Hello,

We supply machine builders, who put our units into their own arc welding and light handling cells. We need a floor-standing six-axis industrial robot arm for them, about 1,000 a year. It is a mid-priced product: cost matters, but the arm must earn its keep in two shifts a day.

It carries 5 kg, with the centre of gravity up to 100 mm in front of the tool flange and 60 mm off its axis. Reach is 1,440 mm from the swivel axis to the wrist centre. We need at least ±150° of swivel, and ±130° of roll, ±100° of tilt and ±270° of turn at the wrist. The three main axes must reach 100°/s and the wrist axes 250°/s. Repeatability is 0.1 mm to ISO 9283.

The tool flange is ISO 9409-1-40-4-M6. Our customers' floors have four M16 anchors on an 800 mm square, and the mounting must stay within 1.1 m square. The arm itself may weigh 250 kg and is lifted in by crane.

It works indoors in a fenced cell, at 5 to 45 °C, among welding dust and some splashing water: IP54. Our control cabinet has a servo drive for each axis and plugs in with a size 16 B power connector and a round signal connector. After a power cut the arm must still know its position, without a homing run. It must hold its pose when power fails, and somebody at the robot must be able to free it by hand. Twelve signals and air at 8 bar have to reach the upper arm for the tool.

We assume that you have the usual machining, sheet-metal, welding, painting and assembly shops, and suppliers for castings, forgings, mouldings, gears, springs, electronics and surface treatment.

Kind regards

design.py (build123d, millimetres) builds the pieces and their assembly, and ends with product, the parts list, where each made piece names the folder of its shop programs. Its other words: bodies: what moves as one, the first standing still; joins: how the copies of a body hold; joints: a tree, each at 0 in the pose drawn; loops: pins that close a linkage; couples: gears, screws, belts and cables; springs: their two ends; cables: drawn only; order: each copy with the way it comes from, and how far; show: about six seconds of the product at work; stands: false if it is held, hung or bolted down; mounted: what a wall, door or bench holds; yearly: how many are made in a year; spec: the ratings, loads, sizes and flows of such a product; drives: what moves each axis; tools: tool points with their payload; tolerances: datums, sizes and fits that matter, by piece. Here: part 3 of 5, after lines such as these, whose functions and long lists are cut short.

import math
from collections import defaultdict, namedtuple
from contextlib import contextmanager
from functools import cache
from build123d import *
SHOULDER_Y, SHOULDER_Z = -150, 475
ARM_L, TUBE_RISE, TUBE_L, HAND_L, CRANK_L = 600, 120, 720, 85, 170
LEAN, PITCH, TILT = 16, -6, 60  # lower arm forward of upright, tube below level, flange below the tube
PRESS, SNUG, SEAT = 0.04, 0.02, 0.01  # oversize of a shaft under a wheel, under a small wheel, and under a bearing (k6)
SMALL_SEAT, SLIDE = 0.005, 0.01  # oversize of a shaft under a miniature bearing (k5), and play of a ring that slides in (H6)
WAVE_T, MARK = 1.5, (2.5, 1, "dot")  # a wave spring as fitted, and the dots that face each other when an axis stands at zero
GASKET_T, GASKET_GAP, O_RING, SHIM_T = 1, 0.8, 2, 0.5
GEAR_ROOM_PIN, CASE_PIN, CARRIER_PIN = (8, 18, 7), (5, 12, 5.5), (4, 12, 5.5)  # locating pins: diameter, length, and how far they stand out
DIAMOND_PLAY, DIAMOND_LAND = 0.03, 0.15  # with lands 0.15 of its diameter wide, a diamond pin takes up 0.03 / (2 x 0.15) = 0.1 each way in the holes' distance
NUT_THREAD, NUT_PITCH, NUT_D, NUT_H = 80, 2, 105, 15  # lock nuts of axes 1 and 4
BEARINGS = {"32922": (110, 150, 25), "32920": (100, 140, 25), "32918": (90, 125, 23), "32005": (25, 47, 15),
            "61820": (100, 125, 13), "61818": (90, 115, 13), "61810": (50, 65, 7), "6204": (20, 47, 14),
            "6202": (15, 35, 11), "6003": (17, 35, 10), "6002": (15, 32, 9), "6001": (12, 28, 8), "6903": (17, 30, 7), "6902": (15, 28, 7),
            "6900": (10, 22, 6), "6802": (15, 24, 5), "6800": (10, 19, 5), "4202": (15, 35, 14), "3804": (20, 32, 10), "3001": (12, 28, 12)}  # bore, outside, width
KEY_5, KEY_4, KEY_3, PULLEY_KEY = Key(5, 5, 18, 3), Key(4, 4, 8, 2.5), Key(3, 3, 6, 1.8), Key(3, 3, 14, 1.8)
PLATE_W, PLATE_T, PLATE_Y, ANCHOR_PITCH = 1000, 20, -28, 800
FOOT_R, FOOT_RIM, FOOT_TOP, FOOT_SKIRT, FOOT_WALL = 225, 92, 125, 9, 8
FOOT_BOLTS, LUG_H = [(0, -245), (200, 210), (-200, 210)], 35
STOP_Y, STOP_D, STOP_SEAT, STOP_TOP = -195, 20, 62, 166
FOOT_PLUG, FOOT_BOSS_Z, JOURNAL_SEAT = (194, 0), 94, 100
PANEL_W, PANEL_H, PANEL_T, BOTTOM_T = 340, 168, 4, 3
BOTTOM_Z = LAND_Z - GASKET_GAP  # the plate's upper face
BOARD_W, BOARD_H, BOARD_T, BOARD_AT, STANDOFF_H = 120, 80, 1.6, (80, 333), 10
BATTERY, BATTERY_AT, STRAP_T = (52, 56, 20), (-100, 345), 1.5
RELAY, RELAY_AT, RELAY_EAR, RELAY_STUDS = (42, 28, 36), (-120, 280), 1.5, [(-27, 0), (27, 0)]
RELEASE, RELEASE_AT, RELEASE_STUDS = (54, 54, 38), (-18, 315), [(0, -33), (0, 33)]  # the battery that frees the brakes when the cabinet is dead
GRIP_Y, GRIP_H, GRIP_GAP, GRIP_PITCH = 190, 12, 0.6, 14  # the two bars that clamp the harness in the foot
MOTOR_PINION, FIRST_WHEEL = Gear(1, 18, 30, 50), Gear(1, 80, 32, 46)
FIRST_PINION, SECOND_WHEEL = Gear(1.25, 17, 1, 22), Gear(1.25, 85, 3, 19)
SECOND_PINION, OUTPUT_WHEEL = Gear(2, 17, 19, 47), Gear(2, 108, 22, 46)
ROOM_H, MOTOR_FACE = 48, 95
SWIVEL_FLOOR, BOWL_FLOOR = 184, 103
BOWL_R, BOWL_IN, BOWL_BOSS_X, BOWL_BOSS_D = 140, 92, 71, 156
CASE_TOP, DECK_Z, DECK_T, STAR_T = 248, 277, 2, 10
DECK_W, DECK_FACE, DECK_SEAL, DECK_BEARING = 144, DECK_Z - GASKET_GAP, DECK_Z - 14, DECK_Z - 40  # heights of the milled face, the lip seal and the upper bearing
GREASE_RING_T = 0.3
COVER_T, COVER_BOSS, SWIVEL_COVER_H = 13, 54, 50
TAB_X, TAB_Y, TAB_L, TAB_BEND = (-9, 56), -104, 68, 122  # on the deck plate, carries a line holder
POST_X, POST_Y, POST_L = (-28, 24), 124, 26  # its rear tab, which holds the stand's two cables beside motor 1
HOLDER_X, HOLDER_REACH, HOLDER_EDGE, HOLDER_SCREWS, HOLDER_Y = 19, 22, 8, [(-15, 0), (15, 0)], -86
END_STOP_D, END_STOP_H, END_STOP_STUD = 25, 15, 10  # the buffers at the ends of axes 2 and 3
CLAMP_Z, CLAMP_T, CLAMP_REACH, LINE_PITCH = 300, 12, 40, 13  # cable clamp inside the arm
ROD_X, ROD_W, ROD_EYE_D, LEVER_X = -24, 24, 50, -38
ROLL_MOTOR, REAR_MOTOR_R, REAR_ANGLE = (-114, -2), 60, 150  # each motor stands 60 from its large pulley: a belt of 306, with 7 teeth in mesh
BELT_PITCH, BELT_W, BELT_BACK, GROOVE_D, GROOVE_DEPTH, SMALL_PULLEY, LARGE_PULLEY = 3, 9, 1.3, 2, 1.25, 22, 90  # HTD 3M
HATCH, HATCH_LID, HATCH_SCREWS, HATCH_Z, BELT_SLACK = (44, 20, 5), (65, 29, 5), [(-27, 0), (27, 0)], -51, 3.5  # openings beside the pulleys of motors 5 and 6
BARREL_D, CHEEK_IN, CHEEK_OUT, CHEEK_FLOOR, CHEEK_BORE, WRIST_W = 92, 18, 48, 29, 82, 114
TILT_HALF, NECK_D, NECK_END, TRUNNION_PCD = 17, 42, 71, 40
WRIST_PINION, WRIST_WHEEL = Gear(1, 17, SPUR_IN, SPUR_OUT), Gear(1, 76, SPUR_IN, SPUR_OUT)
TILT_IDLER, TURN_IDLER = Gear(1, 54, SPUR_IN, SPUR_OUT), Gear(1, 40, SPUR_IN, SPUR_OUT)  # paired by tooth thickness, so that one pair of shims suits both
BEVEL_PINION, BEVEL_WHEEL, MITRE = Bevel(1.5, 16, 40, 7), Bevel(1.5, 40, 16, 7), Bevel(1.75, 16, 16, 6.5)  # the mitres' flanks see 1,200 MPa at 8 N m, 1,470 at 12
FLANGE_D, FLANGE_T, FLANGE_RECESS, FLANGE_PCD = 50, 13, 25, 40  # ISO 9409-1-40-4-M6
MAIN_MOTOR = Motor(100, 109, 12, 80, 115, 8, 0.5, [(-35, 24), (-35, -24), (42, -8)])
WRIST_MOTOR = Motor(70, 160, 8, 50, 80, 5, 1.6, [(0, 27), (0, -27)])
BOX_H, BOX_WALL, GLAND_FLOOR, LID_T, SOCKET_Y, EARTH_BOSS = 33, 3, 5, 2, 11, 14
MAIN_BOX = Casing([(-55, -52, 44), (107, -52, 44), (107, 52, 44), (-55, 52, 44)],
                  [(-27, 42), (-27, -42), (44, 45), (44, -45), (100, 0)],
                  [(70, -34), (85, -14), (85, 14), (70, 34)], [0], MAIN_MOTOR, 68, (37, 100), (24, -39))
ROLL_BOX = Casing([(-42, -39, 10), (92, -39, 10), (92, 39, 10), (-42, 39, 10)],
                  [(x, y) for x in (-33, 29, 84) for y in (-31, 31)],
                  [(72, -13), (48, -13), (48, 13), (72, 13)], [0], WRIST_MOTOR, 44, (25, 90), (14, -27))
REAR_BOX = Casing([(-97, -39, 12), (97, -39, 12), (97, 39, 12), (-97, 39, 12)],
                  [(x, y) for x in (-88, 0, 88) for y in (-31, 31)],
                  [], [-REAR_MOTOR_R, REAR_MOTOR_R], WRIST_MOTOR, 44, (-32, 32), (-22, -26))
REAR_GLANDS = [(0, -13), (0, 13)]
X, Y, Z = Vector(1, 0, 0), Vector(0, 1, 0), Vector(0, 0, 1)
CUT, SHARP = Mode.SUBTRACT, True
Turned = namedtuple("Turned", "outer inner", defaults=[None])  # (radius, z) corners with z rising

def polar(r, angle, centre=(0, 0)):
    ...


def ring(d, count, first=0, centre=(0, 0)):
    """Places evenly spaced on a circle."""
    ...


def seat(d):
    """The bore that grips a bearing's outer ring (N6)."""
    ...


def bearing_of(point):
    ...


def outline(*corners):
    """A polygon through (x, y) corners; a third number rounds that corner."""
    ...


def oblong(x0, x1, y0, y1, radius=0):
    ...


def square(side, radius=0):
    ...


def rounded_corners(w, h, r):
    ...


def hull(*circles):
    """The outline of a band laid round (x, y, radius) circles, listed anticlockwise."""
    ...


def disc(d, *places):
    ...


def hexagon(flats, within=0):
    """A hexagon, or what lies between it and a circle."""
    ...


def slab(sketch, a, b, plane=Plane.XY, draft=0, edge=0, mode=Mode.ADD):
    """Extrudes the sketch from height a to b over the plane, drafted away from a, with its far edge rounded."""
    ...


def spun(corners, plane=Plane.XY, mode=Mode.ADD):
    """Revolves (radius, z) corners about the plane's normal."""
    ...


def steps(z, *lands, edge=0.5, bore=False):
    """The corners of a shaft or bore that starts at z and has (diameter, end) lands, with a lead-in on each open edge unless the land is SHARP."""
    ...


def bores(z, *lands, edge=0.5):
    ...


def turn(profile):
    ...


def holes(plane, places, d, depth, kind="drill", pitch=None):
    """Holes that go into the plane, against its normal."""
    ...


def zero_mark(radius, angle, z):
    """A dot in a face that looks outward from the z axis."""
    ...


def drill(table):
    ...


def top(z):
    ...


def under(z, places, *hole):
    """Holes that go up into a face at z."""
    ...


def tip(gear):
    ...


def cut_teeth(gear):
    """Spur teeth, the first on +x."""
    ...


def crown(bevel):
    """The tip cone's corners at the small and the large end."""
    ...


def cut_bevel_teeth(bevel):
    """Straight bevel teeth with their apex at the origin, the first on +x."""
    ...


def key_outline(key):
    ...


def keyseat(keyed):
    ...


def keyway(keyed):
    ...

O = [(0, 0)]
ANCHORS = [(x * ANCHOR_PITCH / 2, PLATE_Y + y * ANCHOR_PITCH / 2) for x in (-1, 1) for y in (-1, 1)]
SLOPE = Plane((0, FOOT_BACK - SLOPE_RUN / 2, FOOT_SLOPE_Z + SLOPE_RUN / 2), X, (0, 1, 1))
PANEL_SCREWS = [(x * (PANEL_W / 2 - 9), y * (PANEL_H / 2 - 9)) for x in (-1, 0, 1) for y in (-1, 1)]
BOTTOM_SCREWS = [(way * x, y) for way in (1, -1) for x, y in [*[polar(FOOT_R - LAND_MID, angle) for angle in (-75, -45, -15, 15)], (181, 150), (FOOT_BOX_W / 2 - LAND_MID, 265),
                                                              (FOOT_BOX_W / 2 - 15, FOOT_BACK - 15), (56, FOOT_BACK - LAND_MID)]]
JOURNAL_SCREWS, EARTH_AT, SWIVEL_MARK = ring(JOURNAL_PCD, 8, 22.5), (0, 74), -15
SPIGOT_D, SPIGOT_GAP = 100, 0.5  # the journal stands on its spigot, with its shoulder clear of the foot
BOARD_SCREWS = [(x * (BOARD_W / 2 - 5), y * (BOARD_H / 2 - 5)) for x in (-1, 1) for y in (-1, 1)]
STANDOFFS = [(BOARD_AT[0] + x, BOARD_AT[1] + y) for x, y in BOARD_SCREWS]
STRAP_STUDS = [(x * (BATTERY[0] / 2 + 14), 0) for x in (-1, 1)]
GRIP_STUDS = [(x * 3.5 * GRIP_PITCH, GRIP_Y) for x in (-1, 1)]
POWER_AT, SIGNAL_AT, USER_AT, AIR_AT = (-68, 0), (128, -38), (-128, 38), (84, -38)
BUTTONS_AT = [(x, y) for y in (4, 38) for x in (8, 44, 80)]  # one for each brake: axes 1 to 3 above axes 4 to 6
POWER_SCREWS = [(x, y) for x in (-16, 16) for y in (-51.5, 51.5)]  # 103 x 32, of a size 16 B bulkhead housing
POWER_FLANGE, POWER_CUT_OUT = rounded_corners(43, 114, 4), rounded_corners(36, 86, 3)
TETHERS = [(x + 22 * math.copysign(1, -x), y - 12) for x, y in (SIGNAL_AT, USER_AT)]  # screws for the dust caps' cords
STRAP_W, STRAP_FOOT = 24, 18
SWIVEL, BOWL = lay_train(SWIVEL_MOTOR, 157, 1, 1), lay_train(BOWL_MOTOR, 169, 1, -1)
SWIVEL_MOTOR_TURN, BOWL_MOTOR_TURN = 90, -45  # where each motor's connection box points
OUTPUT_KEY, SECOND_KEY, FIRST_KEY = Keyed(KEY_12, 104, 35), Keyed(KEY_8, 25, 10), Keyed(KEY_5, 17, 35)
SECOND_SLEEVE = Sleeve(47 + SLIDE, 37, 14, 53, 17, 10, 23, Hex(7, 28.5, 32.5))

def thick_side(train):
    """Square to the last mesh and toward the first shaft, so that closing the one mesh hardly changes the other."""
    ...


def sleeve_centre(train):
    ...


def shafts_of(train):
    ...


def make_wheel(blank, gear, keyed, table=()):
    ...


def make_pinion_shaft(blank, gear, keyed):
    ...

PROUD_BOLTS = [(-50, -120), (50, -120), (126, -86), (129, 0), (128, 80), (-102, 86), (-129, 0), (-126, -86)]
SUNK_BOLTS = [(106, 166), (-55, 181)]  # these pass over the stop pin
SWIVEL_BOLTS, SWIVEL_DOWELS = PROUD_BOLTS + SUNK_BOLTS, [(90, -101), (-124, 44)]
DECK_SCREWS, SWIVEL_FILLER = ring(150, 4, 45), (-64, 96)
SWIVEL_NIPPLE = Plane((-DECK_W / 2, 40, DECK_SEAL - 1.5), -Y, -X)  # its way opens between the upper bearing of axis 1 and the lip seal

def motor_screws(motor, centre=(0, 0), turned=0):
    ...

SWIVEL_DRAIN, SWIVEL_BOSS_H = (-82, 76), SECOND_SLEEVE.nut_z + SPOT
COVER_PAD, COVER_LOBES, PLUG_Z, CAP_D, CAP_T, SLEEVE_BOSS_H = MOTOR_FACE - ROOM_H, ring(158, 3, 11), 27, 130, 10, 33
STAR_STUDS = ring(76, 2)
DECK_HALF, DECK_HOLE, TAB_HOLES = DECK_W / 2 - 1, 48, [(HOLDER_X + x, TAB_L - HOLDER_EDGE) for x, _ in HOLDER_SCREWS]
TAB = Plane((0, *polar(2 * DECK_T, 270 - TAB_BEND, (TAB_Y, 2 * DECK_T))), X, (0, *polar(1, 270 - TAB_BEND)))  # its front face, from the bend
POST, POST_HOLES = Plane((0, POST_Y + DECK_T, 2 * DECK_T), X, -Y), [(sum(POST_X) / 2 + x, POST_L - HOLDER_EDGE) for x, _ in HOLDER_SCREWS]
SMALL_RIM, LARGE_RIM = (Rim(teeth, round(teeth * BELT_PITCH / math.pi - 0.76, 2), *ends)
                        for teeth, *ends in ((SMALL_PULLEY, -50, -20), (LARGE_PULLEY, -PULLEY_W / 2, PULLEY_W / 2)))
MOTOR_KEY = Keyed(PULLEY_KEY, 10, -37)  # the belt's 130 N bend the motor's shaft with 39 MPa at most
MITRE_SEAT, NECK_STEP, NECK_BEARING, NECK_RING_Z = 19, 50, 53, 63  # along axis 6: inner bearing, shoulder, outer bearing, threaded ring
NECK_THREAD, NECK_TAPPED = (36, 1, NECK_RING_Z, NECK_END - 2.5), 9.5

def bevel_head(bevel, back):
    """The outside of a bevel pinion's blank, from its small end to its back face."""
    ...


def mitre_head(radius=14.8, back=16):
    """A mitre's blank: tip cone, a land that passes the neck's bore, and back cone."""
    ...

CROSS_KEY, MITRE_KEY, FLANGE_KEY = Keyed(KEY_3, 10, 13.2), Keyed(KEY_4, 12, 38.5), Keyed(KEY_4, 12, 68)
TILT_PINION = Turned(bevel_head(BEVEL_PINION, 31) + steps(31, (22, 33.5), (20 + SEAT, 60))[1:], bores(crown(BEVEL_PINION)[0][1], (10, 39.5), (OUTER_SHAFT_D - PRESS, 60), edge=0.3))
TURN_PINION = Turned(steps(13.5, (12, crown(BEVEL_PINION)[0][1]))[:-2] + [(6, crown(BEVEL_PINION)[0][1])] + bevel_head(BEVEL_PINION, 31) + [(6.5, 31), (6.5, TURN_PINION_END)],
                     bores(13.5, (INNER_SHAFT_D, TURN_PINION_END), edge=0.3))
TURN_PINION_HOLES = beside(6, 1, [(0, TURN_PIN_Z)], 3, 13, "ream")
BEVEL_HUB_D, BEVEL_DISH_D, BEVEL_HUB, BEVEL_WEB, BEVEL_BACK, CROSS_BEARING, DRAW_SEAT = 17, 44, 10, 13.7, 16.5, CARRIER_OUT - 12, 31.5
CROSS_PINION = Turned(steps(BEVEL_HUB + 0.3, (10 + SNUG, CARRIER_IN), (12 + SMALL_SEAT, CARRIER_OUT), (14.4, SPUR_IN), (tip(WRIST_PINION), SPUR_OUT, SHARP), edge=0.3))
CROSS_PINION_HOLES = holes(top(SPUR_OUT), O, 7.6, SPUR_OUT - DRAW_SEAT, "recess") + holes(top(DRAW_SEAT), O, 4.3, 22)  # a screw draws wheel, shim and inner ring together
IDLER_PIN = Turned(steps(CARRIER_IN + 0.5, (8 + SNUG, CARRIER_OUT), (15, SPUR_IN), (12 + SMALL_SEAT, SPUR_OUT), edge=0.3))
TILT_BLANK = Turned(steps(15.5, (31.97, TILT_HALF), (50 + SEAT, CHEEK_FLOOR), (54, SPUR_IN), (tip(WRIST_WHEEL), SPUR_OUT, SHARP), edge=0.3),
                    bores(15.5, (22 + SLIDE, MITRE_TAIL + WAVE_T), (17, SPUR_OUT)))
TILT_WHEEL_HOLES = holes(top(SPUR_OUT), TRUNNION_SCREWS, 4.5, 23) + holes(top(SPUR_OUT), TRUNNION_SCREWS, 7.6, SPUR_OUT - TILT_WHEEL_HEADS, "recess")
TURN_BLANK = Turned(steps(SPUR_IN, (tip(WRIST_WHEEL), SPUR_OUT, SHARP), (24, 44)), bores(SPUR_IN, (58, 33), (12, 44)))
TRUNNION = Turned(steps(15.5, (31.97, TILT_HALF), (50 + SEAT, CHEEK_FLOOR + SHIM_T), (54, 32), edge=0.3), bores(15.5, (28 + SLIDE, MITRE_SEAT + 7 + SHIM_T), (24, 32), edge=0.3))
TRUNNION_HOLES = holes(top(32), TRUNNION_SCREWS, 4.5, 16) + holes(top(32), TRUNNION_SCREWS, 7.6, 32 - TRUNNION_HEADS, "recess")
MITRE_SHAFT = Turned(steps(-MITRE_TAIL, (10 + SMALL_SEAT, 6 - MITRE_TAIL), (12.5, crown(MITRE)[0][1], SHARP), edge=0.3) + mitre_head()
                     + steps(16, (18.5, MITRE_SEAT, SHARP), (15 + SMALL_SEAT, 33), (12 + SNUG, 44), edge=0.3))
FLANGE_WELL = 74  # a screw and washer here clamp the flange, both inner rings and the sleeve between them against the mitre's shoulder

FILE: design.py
FLANGE_SPINDLE = Turned(mitre_head() + steps(16, (20.5, MITRE_SEAT, SHARP), (17 + SMALL_SEAT, NECK_RING_Z - 0.5), (12 + SNUG, FLANGE_WELL - 0.5), edge=0.3))
FLANGE_SPINDLE_HOLES = holes(top(FLANGE_WELL - 0.5), O, 4, 8, "tap")
BEARING_SPACER = Turned(steps(MITRE_SEAT + 7, (29.9, NECK_STEP + SHIM_T), (34.9, NECK_BEARING), edge=0.3), bores(MITRE_SEAT + 7, (26, NECK_BEARING - 1), (30, NECK_BEARING), edge=0.3))
SPINDLE_SLEEVE = Turned(steps(MITRE_SEAT + 7, (20.5, NECK_BEARING), edge=0.3), bores(MITRE_SEAT + 7, (17.1, NECK_BEARING), edge=0.3))
NECK_RING = Turned(steps(NECK_RING_Z, (NECK_THREAD[0], NECK_THREAD[3]))[:-2] + [(18, NECK_THREAD[3]), (17.2, NECK_THREAD[3]), (17.2, NECK_END)],
                   bores(NECK_RING_Z, (30, NECK_RING_Z + 1), (28, NECK_RING_Z + 5), (24, NECK_END, SHARP), edge=0.3))
NECK_RING_HOLES = holes(top(NECK_END), ring(29.5, 4), 2.5, 1.7)  # for a pin wrench
TOOL_FLANGE = Turned(steps(NECK_RING_Z, (22, HAND_L - FLANGE_T), (FLANGE_D, HAND_L), edge=0.7), bores(NECK_RING_Z, (12, FLANGE_WELL), (17, 78), (FLANGE_RECESS, HAND_L)))
FLANGE_MARK = zero_mark(FLANGE_D / 2, -90, HAND_L - FLANGE_T + 3)
FLANGE_TURN = 20
FLANGE_TAPS = ring(FLANGE_PCD, 4, FLANGE_TURN)
FLANGE_HOLES = holes(top(HAND_L), FLANGE_TAPS, 6, 9.5, "tap") + holes(top(HAND_L), [polar(FLANGE_PCD / 2, FLANGE_TURN + 225)], 6, 8, "ream")
COVER_CAP_D = 35
WRIST_COVER = Turned([(CHEEK_BORE / 2 - 0.5, 43), (CHEEK_BORE / 2 + PRESS, 43.5), (CHEEK_BORE / 2 + PRESS, CHEEK_OUT), (BARREL_D / 2, CHEEK_OUT),
                      (BARREL_D / 2, CHEEK_OUT + 1.5), (35, WRIST_W / 2)], bores(43, (72, 50), (30, 55), (COVER_CAP_D + 0.4, WRIST_W / 2), edge=0.3))
POINTER = Turned([(2.4, -8), (3, -7.4), (3, -2), (2.3, -2), (2.3, 0), (4, 0), (6, 54), (5, 55)])
POINTER_THREAD = (6, 1, -8, -2)


def make_tilt_pinion():
    with BuildPart() as pinion:
        turn(TILT_PINION)
        cut_bevel_teeth(BEVEL_PINION)
    return pinion.part


def make_turn_pinion():
    with BuildPart() as pinion:
        turn(TURN_PINION)
        cut_bevel_teeth(BEVEL_PINION)
        drill(TURN_PINION_HOLES)
    return pinion.part


def bevel_blank(back=BEVEL_BACK):
    return Turned(bevel_head(BEVEL_WHEEL, back), [(BEVEL_DISH_D / 2, crown(BEVEL_WHEEL)[0][1]), (BEVEL_DISH_D / 2, BEVEL_HUB)] + bores(BEVEL_HUB, (CROSS_KEY.d, back), edge=0.3))


def make_bevel_wheel():
    with BuildPart() as wheel:
        turn(bevel_blank())
        spun([(BEVEL_HUB_D / 2, BEVEL_HUB), (BEVEL_DISH_D / 2, BEVEL_HUB), (BEVEL_DISH_D / 2, BEVEL_WEB), (BEVEL_HUB_D / 2, BEVEL_WEB)], mode=CUT)  # clears the turn pinion
        cut_bevel_teeth(BEVEL_WHEEL)
        keyway(CROSS_KEY)
    return wheel.part


def make_cross_pinion():  # at the 35 N m peak the nearer row of its 3001 takes 1.25 kN of the 1.9 that it bears
    with BuildPart() as pinion:
        add(make_pinion_shaft(CROSS_PINION, WRIST_PINION, CROSS_KEY))
        drill(CROSS_PINION_HOLES)
    return pinion.part


def idler_blank(gear):
    return Turned(steps(gear.z0, (tip(gear), gear.z1, SHARP), edge=0.3), bores(gear.z0, (seat(28), gear.z1), edge=0.3))


def make_idler(gear):  # at the 35 N m peak its 6001 takes 1.84 kN of the 2.4 that it bears
    with BuildPart() as idler:
        turn(idler_blank(gear))
        cut_teeth(gear)
    return idler.part


def make_tilt_idler():
    return make_idler(TILT_IDLER)


def make_turn_idler():
    return make_idler(TURN_IDLER)


def make_idler_pin():
    with BuildPart() as pin:
        turn(IDLER_PIN)
    return pin.part


def make_tilt_wheel():
    with BuildPart() as wheel:
        turn(TILT_BLANK)
        cut_teeth(WRIST_WHEEL)
        drill(TILT_WHEEL_HOLES)
    return wheel.part


def make_turn_wheel():
    return make_wheel(TURN_BLANK, WRIST_WHEEL, MITRE_KEY)


def make_trunnion():
    with BuildPart() as trunnion:
        turn(TRUNNION)
        drill(TRUNNION_HOLES)
    return trunnion.part


def make_mitre(blank, keyed, table=()):
    with BuildPart() as shaft:
        turn(blank)
        cut_bevel_teeth(MITRE)
        keyseat(keyed)
        if table:
            drill(table)
    return shaft.part


def make_mitre_shaft():
    return make_mitre(MITRE_SHAFT, MITRE_KEY)


def make_flange_spindle():
    return make_mitre(FLANGE_SPINDLE, FLANGE_KEY, FLANGE_SPINDLE_HOLES)


def make_bearing_spacer():
    with BuildPart() as spacer:
        turn(BEARING_SPACER)
    return spacer.part


def make_spindle_sleeve():  # faced shorter than the bearing spacer by the pair's measured end play and 0.02 more, for preload
    with BuildPart() as sleeve:
        turn(SPINDLE_SLEEVE)
    return sleeve.part


def make_neck_ring():  # clamps the outer bearing, the spacer's collar and the shim on the neck's shoulder
    with BuildPart() as nut:
        turn(NECK_RING)
        drill(NECK_RING_HOLES)
    return nut.part


def make_tool_flange():
    with BuildPart() as flange:
        turn(TOOL_FLANGE)
        keyway(FLANGE_KEY)
        drill(FLANGE_HOLES + FLANGE_MARK)
    return flange.part


def make_wrist_cover():
    with BuildPart() as cover:
        turn(WRIST_COVER)
    return cover.part


def make_pointer():  # for teaching; its neck bends at about 130 N on the tip, before the wrist is harmed
    with BuildPart() as pointer:
        turn(POINTER)
    return pointer.part


# ================================================================ connection boxes
def box_screws(box):
    return [(at + x, y) for at in box.motors for x, y in box.motor.box_screws]


def box_holes(box):
    return (holes(top(BOX_H), box.screws, 4, 10, "tap") + holes(top(EARTH_BOSS), [box.earth], 4, 9, "tap")
            + under(0, box_screws(box), 4.5, 4) + under(0, box.glands, 16, 9, "tap", 1.5))


def box_skin(box):
    with BuildPart() as skin:
        slab(outline(*box.corners), BOX_H, 0, draft=1.2, edge=2)
        slab(disc(6, *box.screws), 0, 18, draft=2, mode=CUT)  # cores out the bosses
    return skin.part


def box_room(box):
    (left, _, _), _, (right, half, _), _ = box.corners
    inside = [(x - math.copysign(BOX_WALL, x), y - math.copysign(BOX_WALL, y), r - BOX_WALL) for x, y, r in box.corners]
    with BuildPart() as room:
        slab(outline(*inside), BOX_H, BOX_WALL, draft=1.8, edge=1)
        for x, y in box.screws:  # each boss runs into the nearest wall
            outward = bearing_of((x - min(max(x, left + half), right - half), y))
            slab(hull((x, y, 5.5), (*polar(9, outward, (x, y)), 7.5)), 0, BOX_H, draft=1.8, mode=CUT)
        slab(hull((box.wall[0], 0, 2), (box.wall[1], 0, 2)), 0, BOX_H - 3, draft=1.8, mode=CUT)  # parts power from signals
        slab(disc(10, box.earth), 0, EARTH_BOSS, draft=1.8, mode=CUT)
        if box.glands:
            slab(oblong(min(box.glands)[0] - 12, right, -half, half), 0, GLAND_FLOOR, draft=5, mode=CUT)
        slab(disc(box.opening, *[(x, 0) for x in box.motors]), BOX_WALL, 0, draft=5)
    return room.part


def make_box(box):
    with BuildPart() as casing:
        add(box_skin(box))
        add(box_room(box), mode=CUT)
        drill(box_holes(box))
    return casing.part


def make_main_box():
    return make_box(MAIN_BOX)


def make_roll_box():
    return make_box(ROLL_BOX)


def make_rear_box():
    return make_box(REAR_BOX)


def gasket_window(box):
    return [(x - math.copysign(14, x), y - math.copysign(14, y), max(r - 14, 3)) for x, y, r in box.corners]


Gasket = namedtuple("Gasket", "outside window screws hole")  # outside and window: corners, or a diameter
MAIN_LID_GASKET, ROLL_LID_GASKET, REAR_LID_GASKET = (Gasket(box.corners, gasket_window(box), box.screws, 4.5) for box in (MAIN_BOX, ROLL_BOX, REAR_BOX))
MAIN_MOTOR_GASKET, WRIST_MOTOR_GASKET = Gasket(97, 68, MAIN_MOTOR.box_screws, 4.5), Gasket(66, 43, WRIST_MOTOR.box_screws, 4.5)
PANEL_GASKET = Gasket(rounded_corners(PANEL_W, PANEL_H, 5), rounded_corners(PANEL_W - 36, PANEL_H - 32, 10), PANEL_SCREWS, 5.5)
CONNECTOR_GASKET = Gasket(POWER_FLANGE, POWER_CUT_OUT, POWER_SCREWS, 4.5)
HATCH_GASKET = Gasket(rounded_corners(*HATCH_LID), rounded_corners(*HATCH), HATCH_SCREWS, 4.5)
DECK_GASKET = Gasket(rounded_corners(2 * DECK_HALF, 2 * DECK_HALF, 28), 130, DECK_SCREWS, 5.5)


def make_gasket(gasket):
    with BuildPart() as sheet:
        for edge, mode in ((gasket.outside, Mode.ADD), (gasket.window, CUT)):
            slab(outline(*edge) if isinstance(edge, list) else disc(edge), 0, GASKET_T, mode=mode)
        slab(disc(gasket.hole, *gasket.screws), 0, GASKET_T, mode=CUT)
    return sheet.part


def make_main_lid_gasket():
    return make_gasket(MAIN_LID_GASKET)


def make_roll_lid_gasket():
    return make_gasket(ROLL_LID_GASKET)


def make_rear_lid_gasket():
    return make_gasket(REAR_LID_GASKET)


def make_main_motor_gasket():
    return make_gasket(MAIN_MOTOR_GASKET)


def make_wrist_motor_gasket():
    return make_gasket(WRIST_MOTOR_GASKET)


def make_panel_gasket():
    return make_gasket(PANEL_GASKET)


def make_hatch_gasket():
    return make_gasket(HATCH_GASKET)


def make_deck_gasket():
    return make_gasket(DECK_GASKET)


LID_DISH = [(0, 0), (22, 0), (19, 4), (0, 4)]


def make_main_lid():
    with BuildPart() as lid:
        slab(outline(*MAIN_BOX.corners), 0, LID_T, draft=1.5)
        spun([(0, LID_T), (24, LID_T), (21, LID_T + 4, 2), (0, LID_T + 4)])
        spun(LID_DISH, mode=CUT)
        slab(disc(4.8, *MAIN_BOX.screws), LID_T, 0, draft=5, mode=CUT)
    return lid.part


def make_roll_lid():
    with BuildPart() as lid:
        slab(outline(*ROLL_BOX.corners), 0, LID_T)
        slab(disc(4.5, *ROLL_BOX.screws), 0, LID_T, mode=CUT)
    return lid.part


REAR_LID_T = 4
REAR_LID_HOLES = holes(top(REAR_LID_T), REAR_GLANDS, 16, 7, "tap", 1.5)


def make_rear_lid():
    with BuildPart() as lid:
        slab(outline(*REAR_BOX.corners), 0, REAR_LID_T)
        slab(disc(4.5, *REAR_BOX.screws), 0, REAR_LID_T, mode=CUT)
        drill(REAR_LID_HOLES)
    return lid.part


# ================================================================ bought parts
CAP_HEAD = {3: (5.5, 2.5), 4: (7, 3), 5: (8.5, 4), 6: (10, 5), 8: (13, 6), 10: (16, 8)}  # head, key
BUTTON_HEAD = {4: (7.6, 2.5), 5: (9.5, 3), 6: (10.5, 4)}
RACE_GAP = 0.1


def make_round(outer, inner=None):
    with BuildPart() as part:
        turn(Turned(outer, inner))
    return part.part


def make_ring(bore, d, width):
    return make_round(steps(0, (d, width), edge=0), bores(0, (bore, width), edge=0))


def shank(d, length):
    return [(0, -length), (d / 2 - 0.1 * d, -length), (d / 2, 0.1 * d - length), (d / 2, 0)]


def make_cap_screw(d, length):
    head, key = CAP_HEAD[d]
    with BuildPart() as screw:
        spun(shank(d, length) + [(head / 2, 0), (head / 2, 0.9 * d), (head / 2 - 0.1 * d, d), (0, d)])
        slab(hexagon(key), 0.45 * d, d, mode=CUT)
    return screw.part


def make_button_screw(d, length):
    head, key = BUTTON_HEAD[d]
    with BuildPart() as screw:
        spun(shank(d, length) + [(head / 2, 0), (head / 2, 0.1 * d), (0.4 * head, 0.35 * d), (0.24 * head, 0.55 * d), (0, 0.55 * d)])
        slab(hexagon(key), 0.22 * d, d, mode=CUT)
    return screw.part


def make_set_screw(d, length):
    with BuildPart() as screw:
        spun(shank(d, length) + O)
        slab(hexagon(d / 2), -d / 2, 0, mode=CUT)
    return screw.part


def make_hex_bolt(d, length, flats, height):
    with BuildPart() as bolt:
        spun(shank(d, length) + O)
        slab(hexagon(flats), 0, height)
        spun([(flats / 2, height), (flats, height), (flats, height - flats / 3)], mode=CUT)
    return bolt.part


def make_nut(d, flats, height):
    with BuildPart() as nut:
        slab(hexagon(flats), 0, height)
        slab(disc(d), 0, height, mode=CUT)
    return nut.part


def make_wave_spring(d):  # drawn as the ring that it fills when fitted
    return make_ring(0.8 * d, d - 0.5, WAVE_T)


def make_end_stop():
    with BuildPart() as stop:
        spun(shank(6, END_STOP_STUD) + [(END_STOP_D / 2, 0), (END_STOP_D / 2, END_STOP_H, 2), (0, END_STOP_H)])
    return stop.part


def make_dowel(d, length):
    return make_round(steps(0, (d, length), edge=0.1 * d))


def make_diamond_pin(d, length, out):  # an r6 shank for an H7 hole; the head's two lands look along y
    half, land, shank = d / 2, DIAMOND_LAND * d / 2, length - out - 0.5
    with BuildSketch() as relief:
        Circle(d)
        add(outline((-land, -half), (land, -half), (0.75 * half, 0), (land, half), (-land, half), (-0.75 * half, 0)), mode=CUT)
    with BuildPart() as pin:
        turn(Turned(steps(0, (d + SNUG, shank), (d - DIAMOND_PLAY, length), edge=0.1 * d)))
        slab(relief.sketch, shank, length, mode=CUT)
    return pin.part


def make_key(key):
    with BuildPart() as part:
        slab(key_outline(key), 0, key.h)
    return part.part


def raceway(name, gap=0):  # the balls or rollers are drawn as a ridge of the outer ring
    bore, d, width = BEARINGS[name]
    near, far = 0.42 * width + gap / 5, 0.58 * width - gap / 5
    return [((bore + share * (d - bore) + gap) / 2, z) for share, z in ((0.32, 0), (0.32, near), (0.24, near), (0.24, far), (0.32, far), (0.32, width))]


def make_inner_ring(name):
    bore, _, width = BEARINGS[name]
    return make_round(raceway(name), bores(0, (bore, width), edge=0.3))


def make_outer_ring(name):
    _, d, width = BEARINGS[name]
    return make_round(steps(0, (d, width), edge=0.3), raceway(name, RACE_GAP))


def make_seal(bore, d, width):  # the lip is drawn as it lies on its shaft, without its garter spring
    skin = (d - bore) / 8
    with BuildPart() as seal:
        spun([(bore / 2, 0), (bore / 2 + skin, 0), (bore / 2 + skin, width / 2), (d / 2 - skin, width / 2), (d / 2 - skin, 0), (d / 2 + SNUG, 0), (d / 2 + SNUG, width), (bore / 2, width)])
    return seal.part


def make_o_ring(bore):
    with BuildPart() as o_ring:
        Torus((bore + O_RING) / 2, O_RING / 2)
    return o_ring.part


def make_grease_ring():  # its rim is clamped under the bearing's outer ring, and its lip rubs on the inner one
    t = GREASE_RING_T
    with BuildPart() as shield:
        spun([(48, 0), (48, -1.5 - t), (54.1, -1.5 - t), (56.6, -t), (62.4, -t), (62.4, 0), (56.5, 0), (54, -1.5), (48 + t, -1.5), (48 + t, 0)])
    return shield.part


def make_grease_nipple():
    with BuildPart() as nipple:
        spun(shank(6, 5.5) + [(3, 3), (2.2, 4.5), (2.2, 6), (3.25, 7.5, 1), (2, 10), (0, 10)])
        slab(hexagon(7), 0, 3)
    return nipple.part


def make_bowl_cap():
    r = CAP_D / 2 + 0.2
    with BuildPart() as cap:
        spun([(r - 3, 0), (r - 1, 0), (r, 2), (r, CAP_T), (0, CAP_T), (0, CAP_T - 3), (r - 3, CAP_T - 3)])
    return cap.part


def make_gland():
    with BuildPart() as gland:
        turn(Turned(steps(-8, (16, 0), (15.2, 5.5), (21.2, 19))[:-1] + [(10, 20), (7.6, 25)]))
        slab(hexagon(19), 0, 3.5)
        slab(disc(10), -8, 25, mode=CUT)
    return gland.part


def rotor_lands(motor, play=0):
    """Shaft, magnets, brake disc and resolver rotor, from the flange backward."""
    side, length = motor.side, motor.length
    return [(0.16 * side + play / 20, 0.16 * length - play), (0.5 * side + play, 0.62 * length + play), (0.16 * side + play / 20, 0.74 * length - play),
            (0.62 * side + play, 0.77 * length + play), (0.12 * side + play / 20, 0.86 * length - play), (0.26 * side + play, 0.94 * length + play)]


def make_motor_case(motor):
    """Stator, brake and resolver in their case; the flange is at z = 0, the two sockets at the far end."""
    rounding, bolts = (34 if motor is MAIN_MOTOR else 8), motor_screws(motor)
    with BuildPart() as case:
        slab(square(motor.side, rounding), motor.flange, motor.length)
        for at in bolts:
            slab(hull((*at, 0.95 * motor.screw + 1), (2 * at[0], 2 * at[1], 3 * motor.screw)), motor.flange, motor.length, mode=CUT)
        for z in (0.28 * motor.length, 0.86 * motor.length):  # seams of the end shields
            with BuildSketch(mode=Mode.PRIVATE) as seam:
                Circle(motor.side)
                add(square(motor.side - 1, rounding), mode=CUT)
            slab(seam.sketch, z, z + 0.8, mode=CUT)
        slab(square(motor.side, motor.screw + 2), 0, motor.flange)
        slab(disc(motor.pilot - 0.02), 0, -3.5)
        slab(disc(motor.screw + max(1, motor.shift), *bolts), 0, motor.flange, mode=CUT)
        turn_room = steps(-4, *rotor_lands(motor, 1), edge=0)
        spun([(0, -4), *turn_room, (0, turn_room[-1][1])], mode=CUT)
        slab(disc(4, *motor.box_screws), motor.length - 10, motor.length, mode=CUT)
        for y in (-SOCKET_Y, SOCKET_Y):
            slab(Pos(0, y) * oblong(-11, 11, -6.5, 6.5), motor.length, motor.length + 8)
            slab(Pos(0, y) * plug_nose(), motor.length + 2, motor.length + 8, mode=CUT)
    return case.part


def plug_nose(over=0):
    x, y = 9 + over, 4.5 + over
    return outline((-x, -y), (x, -y), (x, 2), (6.5, y), (-x, y))


def make_motor_plug():
    with BuildPart() as plug:
        slab(plug_nose(PRESS / 2), -5.5, 0)
        slab(oblong(-11, 11, -6.5, 6.5), 0, 14)
    return plug.part


def make_main_rotor():
    pinion = MOTOR_PINION._replace(z0=MOTOR_PINION.z0 - MOTOR_FACE, z1=MOTOR_PINION.z1 - MOTOR_FACE)
    with BuildPart() as rotor:
        turn(Turned(steps(pinion.z0, (tip(pinion), pinion.z1), (15, -6), *rotor_lands(MAIN_MOTOR), edge=0)))
        cut_teeth(pinion)
    return rotor.part


def make_wrist_rotor():
    with BuildPart() as rotor:
        turn(Turned(steps(SMALL_RIM.z0 + 2, (MOTOR_KEY.d + SNUG, SMALL_RIM.z1), *rotor_lands(WRIST_MOTOR), edge=0)))
        keyseat(MOTOR_KEY._replace(key=PULLEY_KEY._replace(w=PULLEY_KEY.w - 0.02)))  # P9
    return rotor.part


def make_belt():  # the large pulley is at the origin; drawn on the pulleys' tips, without its teeth
    def band(out):
        return hull((0, 0, LARGE_RIM.d / 2 + out), (REAR_MOTOR_R, 0, SMALL_RIM.d / 2 + out))

    with BuildPart() as belt:
        slab(band(BELT_BACK), -BELT_W / 2, BELT_W / 2)
        slab(band(0), -BELT_W / 2, BELT_W / 2, mode=CUT)
    return belt.part


def make_rod_end_ball():
    with BuildPart() as ball:
        Sphere(9.5)
        slab(disc(30), -7, 7, mode=Mode.INTERSECT)
        slab(disc(10.05), -7, 7, mode=CUT)
    return ball.part


def make_rod_end():
    with BuildPart() as end:
        spun([(0, -5), (14, -5, 3), (14, 5, 3), (0, 5)], Plane.YZ)
        slab(disc(9.6), 10, 16)
        slab(disc(10), 16, 48)
        Sphere(9.53, rotation=(0, 90, 0), mode=CUT)
    return end.part


def make_socket(thread, d, height, bore=0):
    """A round panel part that screws into a tapped hole."""
    with BuildPart() as socket:
        turn(Turned(steps(-14, (thread, 0), (d - 4, height - 6), (d - 1, height), edge=1)))
        slab(hexagon(d), 0, 4)
        if bore:
            slab(disc(bore), -14, height, mode=CUT)
    return socket.part


def make_dust_cap():
    with BuildPart() as cap:
        spun([(0, 0), (13.5 - SNUG, 0), (13.5 - SNUG, -5.5), (14, -6), (15.5, -6), (15.5, 2, 1.5), (3, 2), (3, 5), (0, 5)])
    return cap.part


def make_air_outlet():
    with BuildPart() as outlet:
        turn(Turned(steps(-30, (7, -18), (10, 0), (13, 16), (11, 24)), bores(-30, (5, 24), edge=0)))
    return outlet.part


def make_user_socket():
    with BuildPart() as socket:
        spun([(0, -14), (10, -14), (10, 0), (15, 0), (15, 14, 3), (0, 16)])
    return socket.part


def make_power_connector():
    with BuildPart() as connector:
        slab(outline(*POWER_FLANGE), 0, 4)
        slab(oblong(-21.5, 21.5, -46, 46, 4), 4, 29)
        slab(oblong(-17, 17, -42, 42), -16, 0)
        slab(oblong(-18, 18, -42, 42, 2), 14, 29, mode=CUT)
        slab(oblong(21.5, 27, -30, 30, 2), 8, 34)  # locking lever
        slab(disc(4.5, *POWER_SCREWS), 0, 4, mode=CUT)
    return connector.part


def make_battery():
    with BuildPart() as battery:
        slab(oblong(-BATTERY[0] / 2, BATTERY[0] / 2, 0, BATTERY[2], 4), -BATTERY[1] / 2, BATTERY[1] / 2, Plane.XZ)
        for way in (1, -1):  # end caps, between which the strap lies
            slab(oblong(-BATTERY[0] / 2, BATTERY[0] / 2, 0, BATTERY[2] + 2, 4), way * STRAP_W / 2, way * BATTERY[1] / 2, Plane.XZ)
    return battery.part


def make_braking_relay():
    with BuildPart() as relay:
        slab(outline(*rounded_corners(*RELAY[:2], 1)), 0, RELAY[2])
        slab(hull(*[(*at, 6) for at in RELAY_STUDS]), 0, RELAY_EAR)
        slab(disc(4.5, *RELAY_STUDS), 0, RELAY_EAR, mode=CUT)
    return relay.part


def make_release_battery():
    with BuildPart() as battery:
        slab(outline(*rounded_corners(*RELEASE[:2], 3)), 0, RELEASE[2])
        slab(hull(*[(*at, 6) for at in RELEASE_STUDS]), 0, RELAY_EAR)
        slab(disc(4.5, *RELEASE_STUDS), 0, RELAY_EAR, mode=CUT)
    return battery.part


def make_cover_cap():
    with BuildPart() as cap:
        spun([(0, 0), (13, 0), (13.5, -7.5), (14.6, -7.5), (15.4, -5.6), (15.4, -5), (15, -5), (15, 0), (COVER_CAP_D / 2, 0), (COVER_CAP_D / 2, 2), (8, 2.8), (0, 3)])
    return cap.part


# ================================================================ where every copy sits, in the order of assembly
PLACES, BOUGHT, BODIES, JOINS, ORDER = defaultdict(list), {}, defaultdict(list, foot=[]), [], [[]]
JOINTS, COUPLES, LOOPS, SPRINGS = [], [], [], []
ORANGE, BLACK = "#f47a1f paint", "blackened steel"
FLIP, ALONG_X, AGAINST_X = Rot(180, 0, 0), Plane.YZ.location, Plane((0, 0, 0), -Y, -X).location
OUTWARD = {1: ALONG_X, -1: AGAINST_X}

SOLE = Pos(0, 0, PLATE_T)
SHOULDER = SOLE * Pos(0, SHOULDER_Y, SHOULDER_Z)
ARM, CRANK = SHOULDER * Rot(LEAN, 0, 0), SHOULDER * Rot(PITCH, 0, 0)
ELBOW_PIVOT = ARM * Pos(0, 0, ARM_L)
ELBOW = ELBOW_PIVOT * Rot(PITCH - LEAN, 0, 0) * Pos(0, 0, TUBE_RISE) * Rot(90, 0, 0)
WRIST = ELBOW * Pos(0, 0, TUBE_L)
HAND = WRIST * Rot(TILT, 0, 0)


def up(z):
    return Pos(0, 0, z)


def point(at, *local):
    return [round(v, 4) for v in (at * Pos(*local)).position] if local else point(at, 0, 0, 0)


def heading(at, local=Z):
    return [round(v, 6) for v in ((at * Pos(local)).position - at.position).normalized()]


def spread(at, places, z=0):
    return [at * Pos(x, y, z) for x, y in places]


def copy_of(name, body, at, **joins):
    PLACES[name].append(at)
    copy = f"{name}-{len(PLACES[name])}"
    BODIES[body].append(copy)
    JOINS.extend([copy, other, kind] for kind, other in joins.items() if other)
    return copy


def step(copies, at, travel, way=Z, path=None):
    """The copies come in along a direction of the frame at, or by a path of straight moves in it."""
    moves = {"path": [[a - b for a, b in zip(point(at, *move), point(at))] for move in path]} if path else {"from": heading(at, way), "travel": travel}
    ORDER[-1].append({"put": list(copies), **moves})


def put(name, body, at, travel=0, way=Z, path=None, **joins):
    copy = copy_of(name, body, at, **joins)
    step([copy], at, travel, way, path) if travel or path else ORDER[-1].append({"put": [copy]})
    return copy


def put_all(name, body, places, travel, way=Z, **joins):
    copies = [copy_of(name, body, at, **joins) for at in places]
    step(copies, places[0], travel, way)
    return copies


@contextmanager
def group(name, at, travel, way=Z, path=None):
    """What is built on the bench first, and then goes in as one."""
    ORDER.append([])
    yield
    built = ORDER.pop()
    ORDER[-1].append({"group": name, "steps": built})
    step(["@" + name], at, travel, way, path)


def pressed(*pairs):
    JOINS.extend([a, b, "press"] for a, b in pairs)


def screws(d, length, body, places, head="Screw", finish=ORANGE):  # cap screws are class 12.9; all threads are set with locking compound, which is no join here
    name = f"{head} M{d}x{length}"
    BOUGHT[name] = {"bought": {"Screw": "ISO4762", "Button screw": "ISO7380", "Set screw": "ISO4026"}[head] + f" M{d}x{length}", "finish": finish}
    return put_all(name, body, places, length + 20)


def dowels(d, length, body, places, into):
    BOUGHT[f"Dowel {d}x{length}"] = {"bought": f"ISO2338 {d}x{length}"}
    return put_all(f"Dowel {d}x{length}", body, places, length + 10, press=into)


def locating_pins(d, length, out, body, face, places, into):
    """A round pin, at the second place, locates what lies on the face. A diamond pin, its lands square to the line between the two, keeps it from turning."""
    far, near = spread(face, places, out - length)
    dowels(d, length, body, [near], into)
    put(f"Diamond pin {d}x{length}", body, far * Rot(0, 0, bearing_of(point(far.inverse() * near))), length + 10, press=into)


def spring_pin(body, at, *through):
    BOUGHT["Spring pin"] = {"bought": "coiled spring pin ISO 8748 3 x 12", "material": "spring steel", "finish": BLACK}
    pin = put("Spring pin", body, at, 22)
    pressed(*[(pin, other) for other in through])


def key(keyed, body, at, shaft, path=None):
    name = "Key {}x{}x{}".format(*keyed.key)
    BOUGHT[name] = {"bought": "parallel key DIN 6885 A " + name[4:], "material": "steel C45", "finish": "steel"}
    return put(name, body, at * Pos(keyed.d / 2 - keyed.key.sunk, 0, keyed.z) * ALONG_X, 12, path=path, press=shaft)

def bearing(name, inner_body, outer_body, at, travel, way=Z, shaft=None, seat=None):
    """Both rings of a bearing that stands on at."""
    bore, d, width = BEARINGS[name]
    sealed = name in ("61820", "61818", "6002", "6802", "6800")  # no oil or gear grease reaches these
    kind = {"32": "taper roller bearing", "61": "thin-section ball bearing", "42": "sealed double-row ball bearing", "38": "double-row angular contact bearing, clearance C3,",
            "30": "double-row angular contact bearing"}.get(name[:2], "ball bearing" * sealed)
    seals = "-2RS, sealed on both sides and greased for life" * sealed
    for part, share in (("inner", 0.35), ("outer", 0.65)):
        BOUGHT[f"Bearing {name} {part}"] = {"bought": f"BEARING {name}"} if not kind else {
            "bought": f"{kind} {name}{seals}, {bore} x {d} x {width}", "material": "bearing steel 100Cr6", "finish": "steel", "grams": round(share * (d * d - bore * bore) * width * 0.0044, 1)}
    rings = copy_of(f"Bearing {name} inner", inner_body, at, press=shaft), copy_of(f"Bearing {name} outer", outer_body, at, press=seat)
    step(rings, at, travel, way)
    return rings


def seal(bore, d, width, body, at, travel, seat=None, way=Z):
    name = f"Seal {bore}x{d}x{width}"
    BOUGHT[name] = {"bought": f"rotary shaft lip seal {bore} x {d} x {width} NBR", "material": "rubber NBR", "finish": ORANGE if bore in (35, 100, 120) else "black rubber"}  # those in view are painted over
    return put(name, body, at, travel, way, press=seat)


def wave_spring(d, body, at, travel, way=Z):
    BOUGHT[f"Wave spring {d}"] = {"bought": f"bearing preload wave washer for a {d} bore, 3 high when free, {4 * d} N at {WAVE_T}", "material": "spring steel", "finish": BLACK, "grams": d // 15}
    put(f"Wave spring {d}", body, at, travel, way)


def gasket(name, body, at):
    """Squeezed by a fifth. Gives the frame of what lies on it."""
    put(f"{name} gasket", body, at * up((GASKET_GAP - GASKET_T) / 2), 30)
    return at * up(GASKET_GAP)


def hinge(name, on, moves, at, way=Z, **more):
    JOINTS.append({"name": name, "type": "hinge", "on": on, "moves": moves, "at": point(at), "axis": heading(at, way), **more})


def geared(follows, drive, ratio, *between):
    COUPLES.append({"follows": follows, "drive": drive, "ratio": ratio, "between": list(between)})


def meshed(first, gear, base, mate):
    """The frame base, turned so that its mate's teeth fall into the gaps of the gear at first."""
    here, there = (bearing_of(point(a.inverse() * b, 0, 0, 100)) for a, b in ((first, base), (base, first)))
    return base * Rot(0, 0, (there + (180 + here * gear.teeth) / mate.teeth) % (360 / mate.teeth))


def pinion_shafts(axis, floor, train, output, sense):
    """Sets the two pinion shafts, each with its wheel, into the gear room. Gives their copies and the rotor's frame."""
    second = meshed(output, OUTPUT_WHEEL, floor * Pos(train.second), SECOND_PINION)
    first = meshed(second, SECOND_WHEEL, floor * Pos(train.first), FIRST_PINION)
    shafts = []
    with group(f"pinion shafts {axis}", floor, 180):  # they go in together, in mesh
        for (name, size, _), at, keyed in zip(shafts_of(train), (second, first), (SECOND_KEY, FIRST_KEY)):
            body = f"{name.lower()} shaft {axis}"
            hinge(body, "stand", body, at)
            with group(body, floor, 100, Vector(train.first) - Vector(train.second)):
                shafts.append(put(f"{name} shaft", body, at))
                key(keyed, body, at, shafts[-1])
                put(f"{name} wheel", body, at, 60, Z if name == "First" else -Z, press=shafts[-1])
                bearing(size, body, "stand", at * up(-BEARINGS[size][2]), 30, -Z, shafts[-1])
    geared(f"second shaft {axis}", f"axis {axis}", -sense * OUTPUT_WHEEL.teeth / SECOND_PINION.teeth, shafts[0], f"Output wheel-{axis}")
    geared(f"first shaft {axis}", f"second shaft {axis}", -SECOND_WHEEL.teeth / FIRST_PINION.teeth, shafts[1], f"Second wheel-{axis}")
    geared(f"rotor {axis}", f"first shaft {axis}", -FIRST_WHEEL.teeth / MOTOR_PINION.teeth, f"Main rotor-{axis}", f"First wheel-{axis}")
    return shafts, meshed(first, FIRST_WHEEL, floor * Pos(train.motor), MOTOR_PINION) * up(MOTOR_FACE)


def second_sleeve(face, train, roof=False, nut_path=None):
    """Slides the second shaft's sleeve into the floor of a gear room, or up into its roof. Its nut is tightened once the mesh is set."""
    at = face * Pos(sleeve_centre(train)) * Rot(0, 0, thick_side(train)) * (up(WAVE_T) if roof else FLIP)
    put("Stem O-ring", "stand", at * up(SECOND_SLEEVE.length + 0.375 * O_RING), 80, -Z)
    put("Second sleeve", "stand", at, 90, -Z)
    step([copy_of("Thin nut M10", "stand", at * up(SECOND_SLEEVE.nut_z))], SOLE if nut_path else at, 25, path=nut_path)


def upper_bearings(axis, floor, train, shafts):
    """They slide in their seats, and a wave spring on each preloads both bearings of its shaft."""
    for (name, size, at), shaft in zip(shafts_of(train), shafts):
        _, d, width = BEARINGS[size]
        bearing(size, f"{name.lower()} shaft {axis}", "stand", floor * Pos(*at, ROOM_H), 80, shaft=shaft)
        wave_spring(d, "stand", floor * Pos(*at, ROOM_H + width), 60)


def motor(axis, kind, body, at, rotor, belt_at=None):
    """A motor on its four screws; a main motor gets its O-ring first, a wrist motor its pulley, which is then drawn out into the belt."""
    spec, turning = {"Main": MAIN_MOTOR, "Wrist": WRIST_MOTOR}[kind], f"rotor {axis}"
    hinge(turning, body, turning, at)
    x, y, belt_z = point(at.inverse() * (belt_at or at))
    with group(f"motor {axis}", at, 200, path=belt_at and [(*polar(BELT_SLACK, bearing_of((x, y))), 0), (0, 0, 200)]):
        ORDER[-1].append({"put": [copy_of(f"{kind} motor", body, at), copy_of(f"{kind} rotor", turning, rotor)]})
        if spec is WRIST_MOTOR:
            shaft = f"Wrist rotor-{axis - 3}"
            key(MOTOR_KEY, turning, rotor, shaft)
            wheel = put("Motor pulley", turning, rotor, 50, -Z, press=shaft)  # warmed, and slid up to the shoulder
            put("Pulley flange", turning, rotor * up(belt_z), 40, -Z, press=wheel)
            put("Pulley flange", turning, rotor * up(belt_z) * FLIP, 40, press=wheel)
        else:
            put("O-ring", body, at * up(-0.375 * O_RING), 80, -Z)
    screws(spec.screw, {8: 25, 5: 16}[spec.screw], body, spread(at, motor_screws(spec), spec.flange))
    return gasket(f"{kind} motor", body, at * up(spec.length))


def connection_box(kind, box, body, at, used=range(4)):
    with group(f"{kind.lower()} box {len(PLACES[kind + ' box']) + 1}", at, 80):
        put(f"{kind} box", body, at)
        for name, picks in (("Gland", used), ("Blanking plug", [k for k in range(4) if k not in used])):
            if box.glands and picks:
                put_all(name, body, [at * Pos(box.glands[k]) * FLIP for k in picks], 30)
    screws(4, 10, body, spread(at, box_screws(box), BOX_WALL), "Button screw")
    put("Earth tag", body, at * Pos(*box.earth, EARTH_BOSS), 30)
    screws(4, 8, body, [at * Pos(*box.earth, EARTH_BOSS + 0.8)], "Button screw", "zinc steel")
    for x in box.motors:
        motor_name = "Main motor" if box is MAIN_BOX else "Wrist motor"
        case = min(range(len(PLACES[motor_name])), key=lambda k: math.dist(point(PLACES[motor_name][k], 0, 0, box.motor.length), point(at, x, 0, 0)))
        put_all("Motor plug", body, spread(at, [(x, -SOCKET_Y), (x, SOCKET_Y)], 8 - GASKET_GAP), 40, press=f"{motor_name}-{case + 1}")  # pushed in and latched
    lid, thickness = gasket(f"{kind} lid", body, at * up(BOX_H)), REAR_LID_T if box is REAR_BOX else LID_T
    put(f"{kind} lid", body, lid, 30)
    screws(4, thickness + 8, body, spread(lid, box.screws, thickness), "Button screw")


# Ranges count from the pose as drawn. Axis 3 is the crank's; it takes the elbow from -65 to +70 degrees against the lower arm.
# That range really moves with axis 2, between the rod's end stops, and the controller cuts it short where the wrist would reach the foot
hinge("axis 1", "foot", "stand", SOLE * up(SWIVEL_FLOOR), range=[-170, 170])
hinge("axis 2", "stand", "lower arm", SHOULDER, X, range=[-70 - LEAN, 70 - LEAN])
hinge("axis 3", "stand", "crank", SHOULDER, X, range=[-65 + LEAN - PITCH, 70 + LEAN - PITCH])
hinge("elbow", "lower arm", "elbow housing", ELBOW_PIVOT, X)
hinge("rod", "crank", "rod", CRANK * Pos(ROD_X, CRANK_L, 0), X)
hinge("axis 4", "elbow housing", "tube", ELBOW, range=[-150, 150])
hinge("axis 5", "tube", "tilt body", WRIST, X, range=[-115 - TILT, 115 - TILT])
hinge("axis 6", "tilt body", "flange", HAND, range=[-300, 300])

# ---------------------------------------------------------------- floor plate, swivel gearbox and foot
put("Floor plate", "foot", Pos(0, 0, 0))
ANCHOR_STUDS = put_all("Anchor stud", "foot", spread(up(50), ANCHORS), 60)  # cut off at the floor that they are set in
put_all("Washer M16", "foot", spread(SOLE, ANCHORS), 50)
put_all("Nut M16", "foot", spread(SOLE, ANCHORS, 3), 50)
FLOOR_1 = SOLE * up(SWIVEL_FLOOR)
PANEL = SOLE * SLOPE.location * up(GASKET_GAP + PANEL_T)
FITTINGS = PANEL * up(GASKET_GAP)  # each stands on a gasket or a sealing washer
BOARD, RELAY_SEAT = SOLE * Pos(*BOARD_AT, BOTTOM_Z - BOTTOM_T + STANDOFF_H), SOLE * Pos(*RELAY_AT, BOTTOM_Z)
RELEASE_SEAT = SOLE * Pos(*RELEASE_AT, BOTTOM_Z)
GRIP = SOLE * Pos(0, GRIP_Y, BOTTOM_Z + GRIP_H + GRIP_GAP / 2)
with group("base", SOLE, 100):
    swivel_cover = put("Swivel cover", "stand", FLOOR_1)
    with group("journal", FLOOR_1, 200, -Z):
        journal = put("Journal", "foot", FLOOR_1)
        bearing("32922", "foot", "stand", FLOOR_1 * up(-32), 140, shaft=journal, seat=swivel_cover)
        key(OUTPUT_KEY, "foot", FLOOR_1, journal)
    seal(120, 150, 12, "stand", FLOOR_1 * up(-37) * FLIP, 50, swivel_cover)
    second_sleeve(FLOOR_1, SWIVEL)
    swivel_shafts, ROTOR_1 = pinion_shafts(1, FLOOR_1, SWIVEL, FLOOR_1, -1)
    put("Output wheel", "foot", FLOOR_1, 100, press=journal)
    upper_bearings(1, FLOOR_1, SWIVEL, swivel_shafts)
    with group("stand", SOLE, 150):
        stand = put("Stand", "stand", SOLE)
        locating_pins(*GEAR_ROOM_PIN, "stand", FLOOR_1 * FLIP, [(x, -y) for x, y in SWIVEL_DOWELS], stand)
        second_sleeve(FLOOR_1 * up(ROOM_H), SWIVEL, roof=True)
    # The three gear rooms hold oil. Their covers, and the hubs on the shoulder shafts, close on flange sealant, which is not drawn
    screws(8, 20, "stand", [at * FLIP for at in spread(FLOOR_1, SUNK_BOLTS, 6 - COVER_T)])
    screws(8, 25, "stand", [at * FLIP for at in spread(FLOOR_1, PROUD_BOLTS, 1.5 - COVER_T)])
    put("Oil plug", "stand", FLOOR_1 * Pos(*SWIVEL_DRAIN, -COVER_T) * FLIP, 60)
    put("Oil plug", "stand", SOLE * Pos(*SWIVEL_FILLER, CASE_TOP - 1.5), 40)
    put("Grease ring", "stand", SOLE * up(DECK_BEARING), 60)  # the upper bearing stands above the oil: it is packed with grease, between this ring and the lip seal
    bearing("32918", "foot", "stand", SOLE * up(DECK_BEARING), 60, shaft=journal, seat=stand)
    put("Lock nut", "foot", SOLE * up(DECK_BEARING + BEARINGS["32918"][2]), 40)
    seal(NUT_D, 130, 12, "stand", SOLE * up(DECK_SEAL), 40, stand)
    put("Grease nipple", "stand", SOLE * SWIVEL_NIPPLE.location, 20)
    put("Journal O-ring", "foot", SOLE * up(FOOT_TOP + SPIGOT_GAP - 0.375 * O_RING), 30, -Z)
    put("Foot", "foot", SOLE, 200, -Z)
    screws(10, 35, "foot", [at * FLIP for at in spread(SOLE, JOURNAL_SCREWS, JOURNAL_SEAT)], finish=BLACK)
    put("Bore liner", "foot", SOLE * up(JOURNAL_SEAT), 130, -Z, press="Foot-1")
    EARTH = SOLE * Pos(*EARTH_AT, JOURNAL_SEAT) * FLIP
    put("Washer M6", "foot", EARTH, 20)
    screws(6, 12, "foot", [EARTH * up(1.6)], finish="zinc steel")
    with group("bottom plate", SOLE, 60, -Z):
        bottom = put("Bottom plate", "foot", SOLE * up(BOTTOM_Z - BOTTOM_T))
        put_all("Standoff", "foot", spread(SOLE, STANDOFFS, BOTTOM_Z - BOTTOM_T), 20, -Z, press=bottom)
        put_all("Stud M4x10", "foot", spread(SOLE * Pos(BATTERY_AT), STRAP_STUDS, BOTTOM_Z - BOTTOM_T), 20, -Z, press=bottom)
        put("Measuring board", "foot", BOARD, 20)
        screws(3, 6, "foot", spread(BOARD, BOARD_SCREWS, BOARD_T), finish="zinc steel")
        put_all("Stud M5x35", "foot", spread(SOLE, GRIP_STUDS, BOTTOM_Z - BOTTOM_T), 45, -Z, press=bottom)
        for way in (1, -1):
            put("Grip bar", "foot", GRIP * Rot(90 * way, 0, 0) * Pos(0, -GRIP_H - GRIP_GAP / 2, -CLAMP_T / 2), 45, Y * way)
        put_all("Nut M5", "foot", spread(SOLE, GRIP_STUDS, BOTTOM_Z + 2 * GRIP_H + GRIP_GAP), 20)
        put("Battery", "foot", SOLE * Pos(*BATTERY_AT, BOTTOM_Z), 30)
        put("Battery strap", "foot", SOLE * Pos(*BATTERY_AT, BOTTOM_Z), 40)
        put_all("Nut M4", "foot", spread(SOLE * Pos(BATTERY_AT), STRAP_STUDS, BOTTOM_Z + STRAP_T), 20)  # board and batteries are changed through the panel's opening
        for part, part_at, studs in (("Braking relay", RELAY_SEAT, RELAY_STUDS), ("Release battery", RELEASE_SEAT, RELEASE_STUDS)):
            put_all("Stud M4x10", "foot", spread(part_at, studs, -BOTTOM_T), 20, -Z, press=bottom)
            put(part, "foot", part_at, 30)
            put_all("Nut M4", "foot", spread(part_at, studs, RELAY_EAR), 20)
        put("Bottom gasket", "foot", SOLE * up(BOTTOM_Z + (GASKET_GAP - GASKET_T) / 2), 60)
    screws(5, 12, "foot", [at * FLIP for at in spread(SOLE, BOTTOM_SCREWS, BOTTOM_Z - BOTTOM_T)], "Button screw")
put_all("Washer M16", "foot", spread(SOLE, FOOT_BOLTS, LUG_H), 50)
put_all("Foot bolt", "foot", spread(SOLE, FOOT_BOLTS, LUG_H + 3), 70)
put("Stop pin", "foot", SOLE * Pos(0, STOP_Y, STOP_SEAT), 60, press="Foot-1")
put("Foot plug", "foot", SOLE * Pos(*FOOT_PLUG, FOOT_BOSS_Z), 40)
put("Connector panel", "foot", gasket("Panel", "foot", SOLE * SLOPE.location), 40)
screws(5, 12, "foot", spread(PANEL, PANEL_SCREWS), "Button screw")
put("Power connector", "foot", gasket("Connector", "foot", PANEL * Pos(POWER_AT)), 40)
screws(4, 8, "foot", spread(FITTINGS * Pos(POWER_AT), POWER_SCREWS, 4), "Button screw", "zinc steel")
for thread, places in ((20, [SIGNAL_AT, USER_AT, *BUTTONS_AT]), (16, [AIR_AT])):
    put_all(f"Sealing washer M{thread}", "foot", spread(PANEL, places, (GASKET_GAP - GASKET_T) / 2), 30)
for connector, at in zip(put_all("Round connector", "foot", spread(FITTINGS, [SIGNAL_AT, USER_AT]), 40), (SIGNAL_AT, USER_AT)):
    put("Dust cap", "foot", FITTINGS * Pos(*at, 24), 20, press=connector)
screws(4, 8, "foot", spread(PANEL, TETHERS), "Button screw", "zinc steel")
put("Air coupling", "foot", FITTINGS * Pos(AIR_AT), 40)
put_all("Brake release button", "foot", spread(FITTINGS, BUTTONS_AT), 40)
LOW_HOLDER = SOLE * up(DECK_Z) * TAB.location * Pos(HOLDER_X, TAB_L - HOLDER_EDGE)
POST_HOLDER = SOLE * up(DECK_Z) * POST.location * Pos(sum(POST_X) / 2, POST_L - HOLDER_EDGE)
gasket("Deck", "stand", SOLE * up(DECK_FACE))
with group("deck plate", SOLE, 0, path=[(0, 0, 25), (0, 400, 0)]):
    put("Deck plate", "stand", SOLE * up(DECK_Z))
    put_all("Stud M4x18", "stand", spread(SOLE, STAR_STUDS, DECK_Z), 25, -Z, press="Deck plate-1")
    for holder in (LOW_HOLDER, POST_HOLDER):
        put("Line holder", "stand", holder, 20)
        screws(5, 20, "stand", spread(holder, HOLDER_SCREWS, CLAMP_T))
        put_all("Nut M5", "stand", [at * FLIP for at in spread(holder, HOLDER_SCREWS, -DECK_T)], 15)
screws(5, 12, "stand", spread(SOLE, DECK_SCREWS, DECK_Z + DECK_T), "Button screw")
STAR_AT = gasket("Star", "stand", SOLE * up(DECK_Z + DECK_T))
put("Star guide", "stand", STAR_AT, 100)
put_all("Nut M4", "stand", spread(STAR_AT, STAR_STUDS, STAR_T), 20)
BOXES = {1: motor(1, "Main", "stand", FLOOR_1 * Pos(*SWIVEL.motor, MOTOR_FACE) * Rot(0, 0, SWIVEL_MOTOR_TURN), ROTOR_1)}

# ---------------------------------------------------------------- lower arm, crank and the two shoulder gearboxes
for side in (1, -1):
    seal(100, 120, 8, "stand", SHOULDER * OUTWARD[side] * up(BOWL_BOSS_X + 8) * FLIP, 100, stand, -Z)
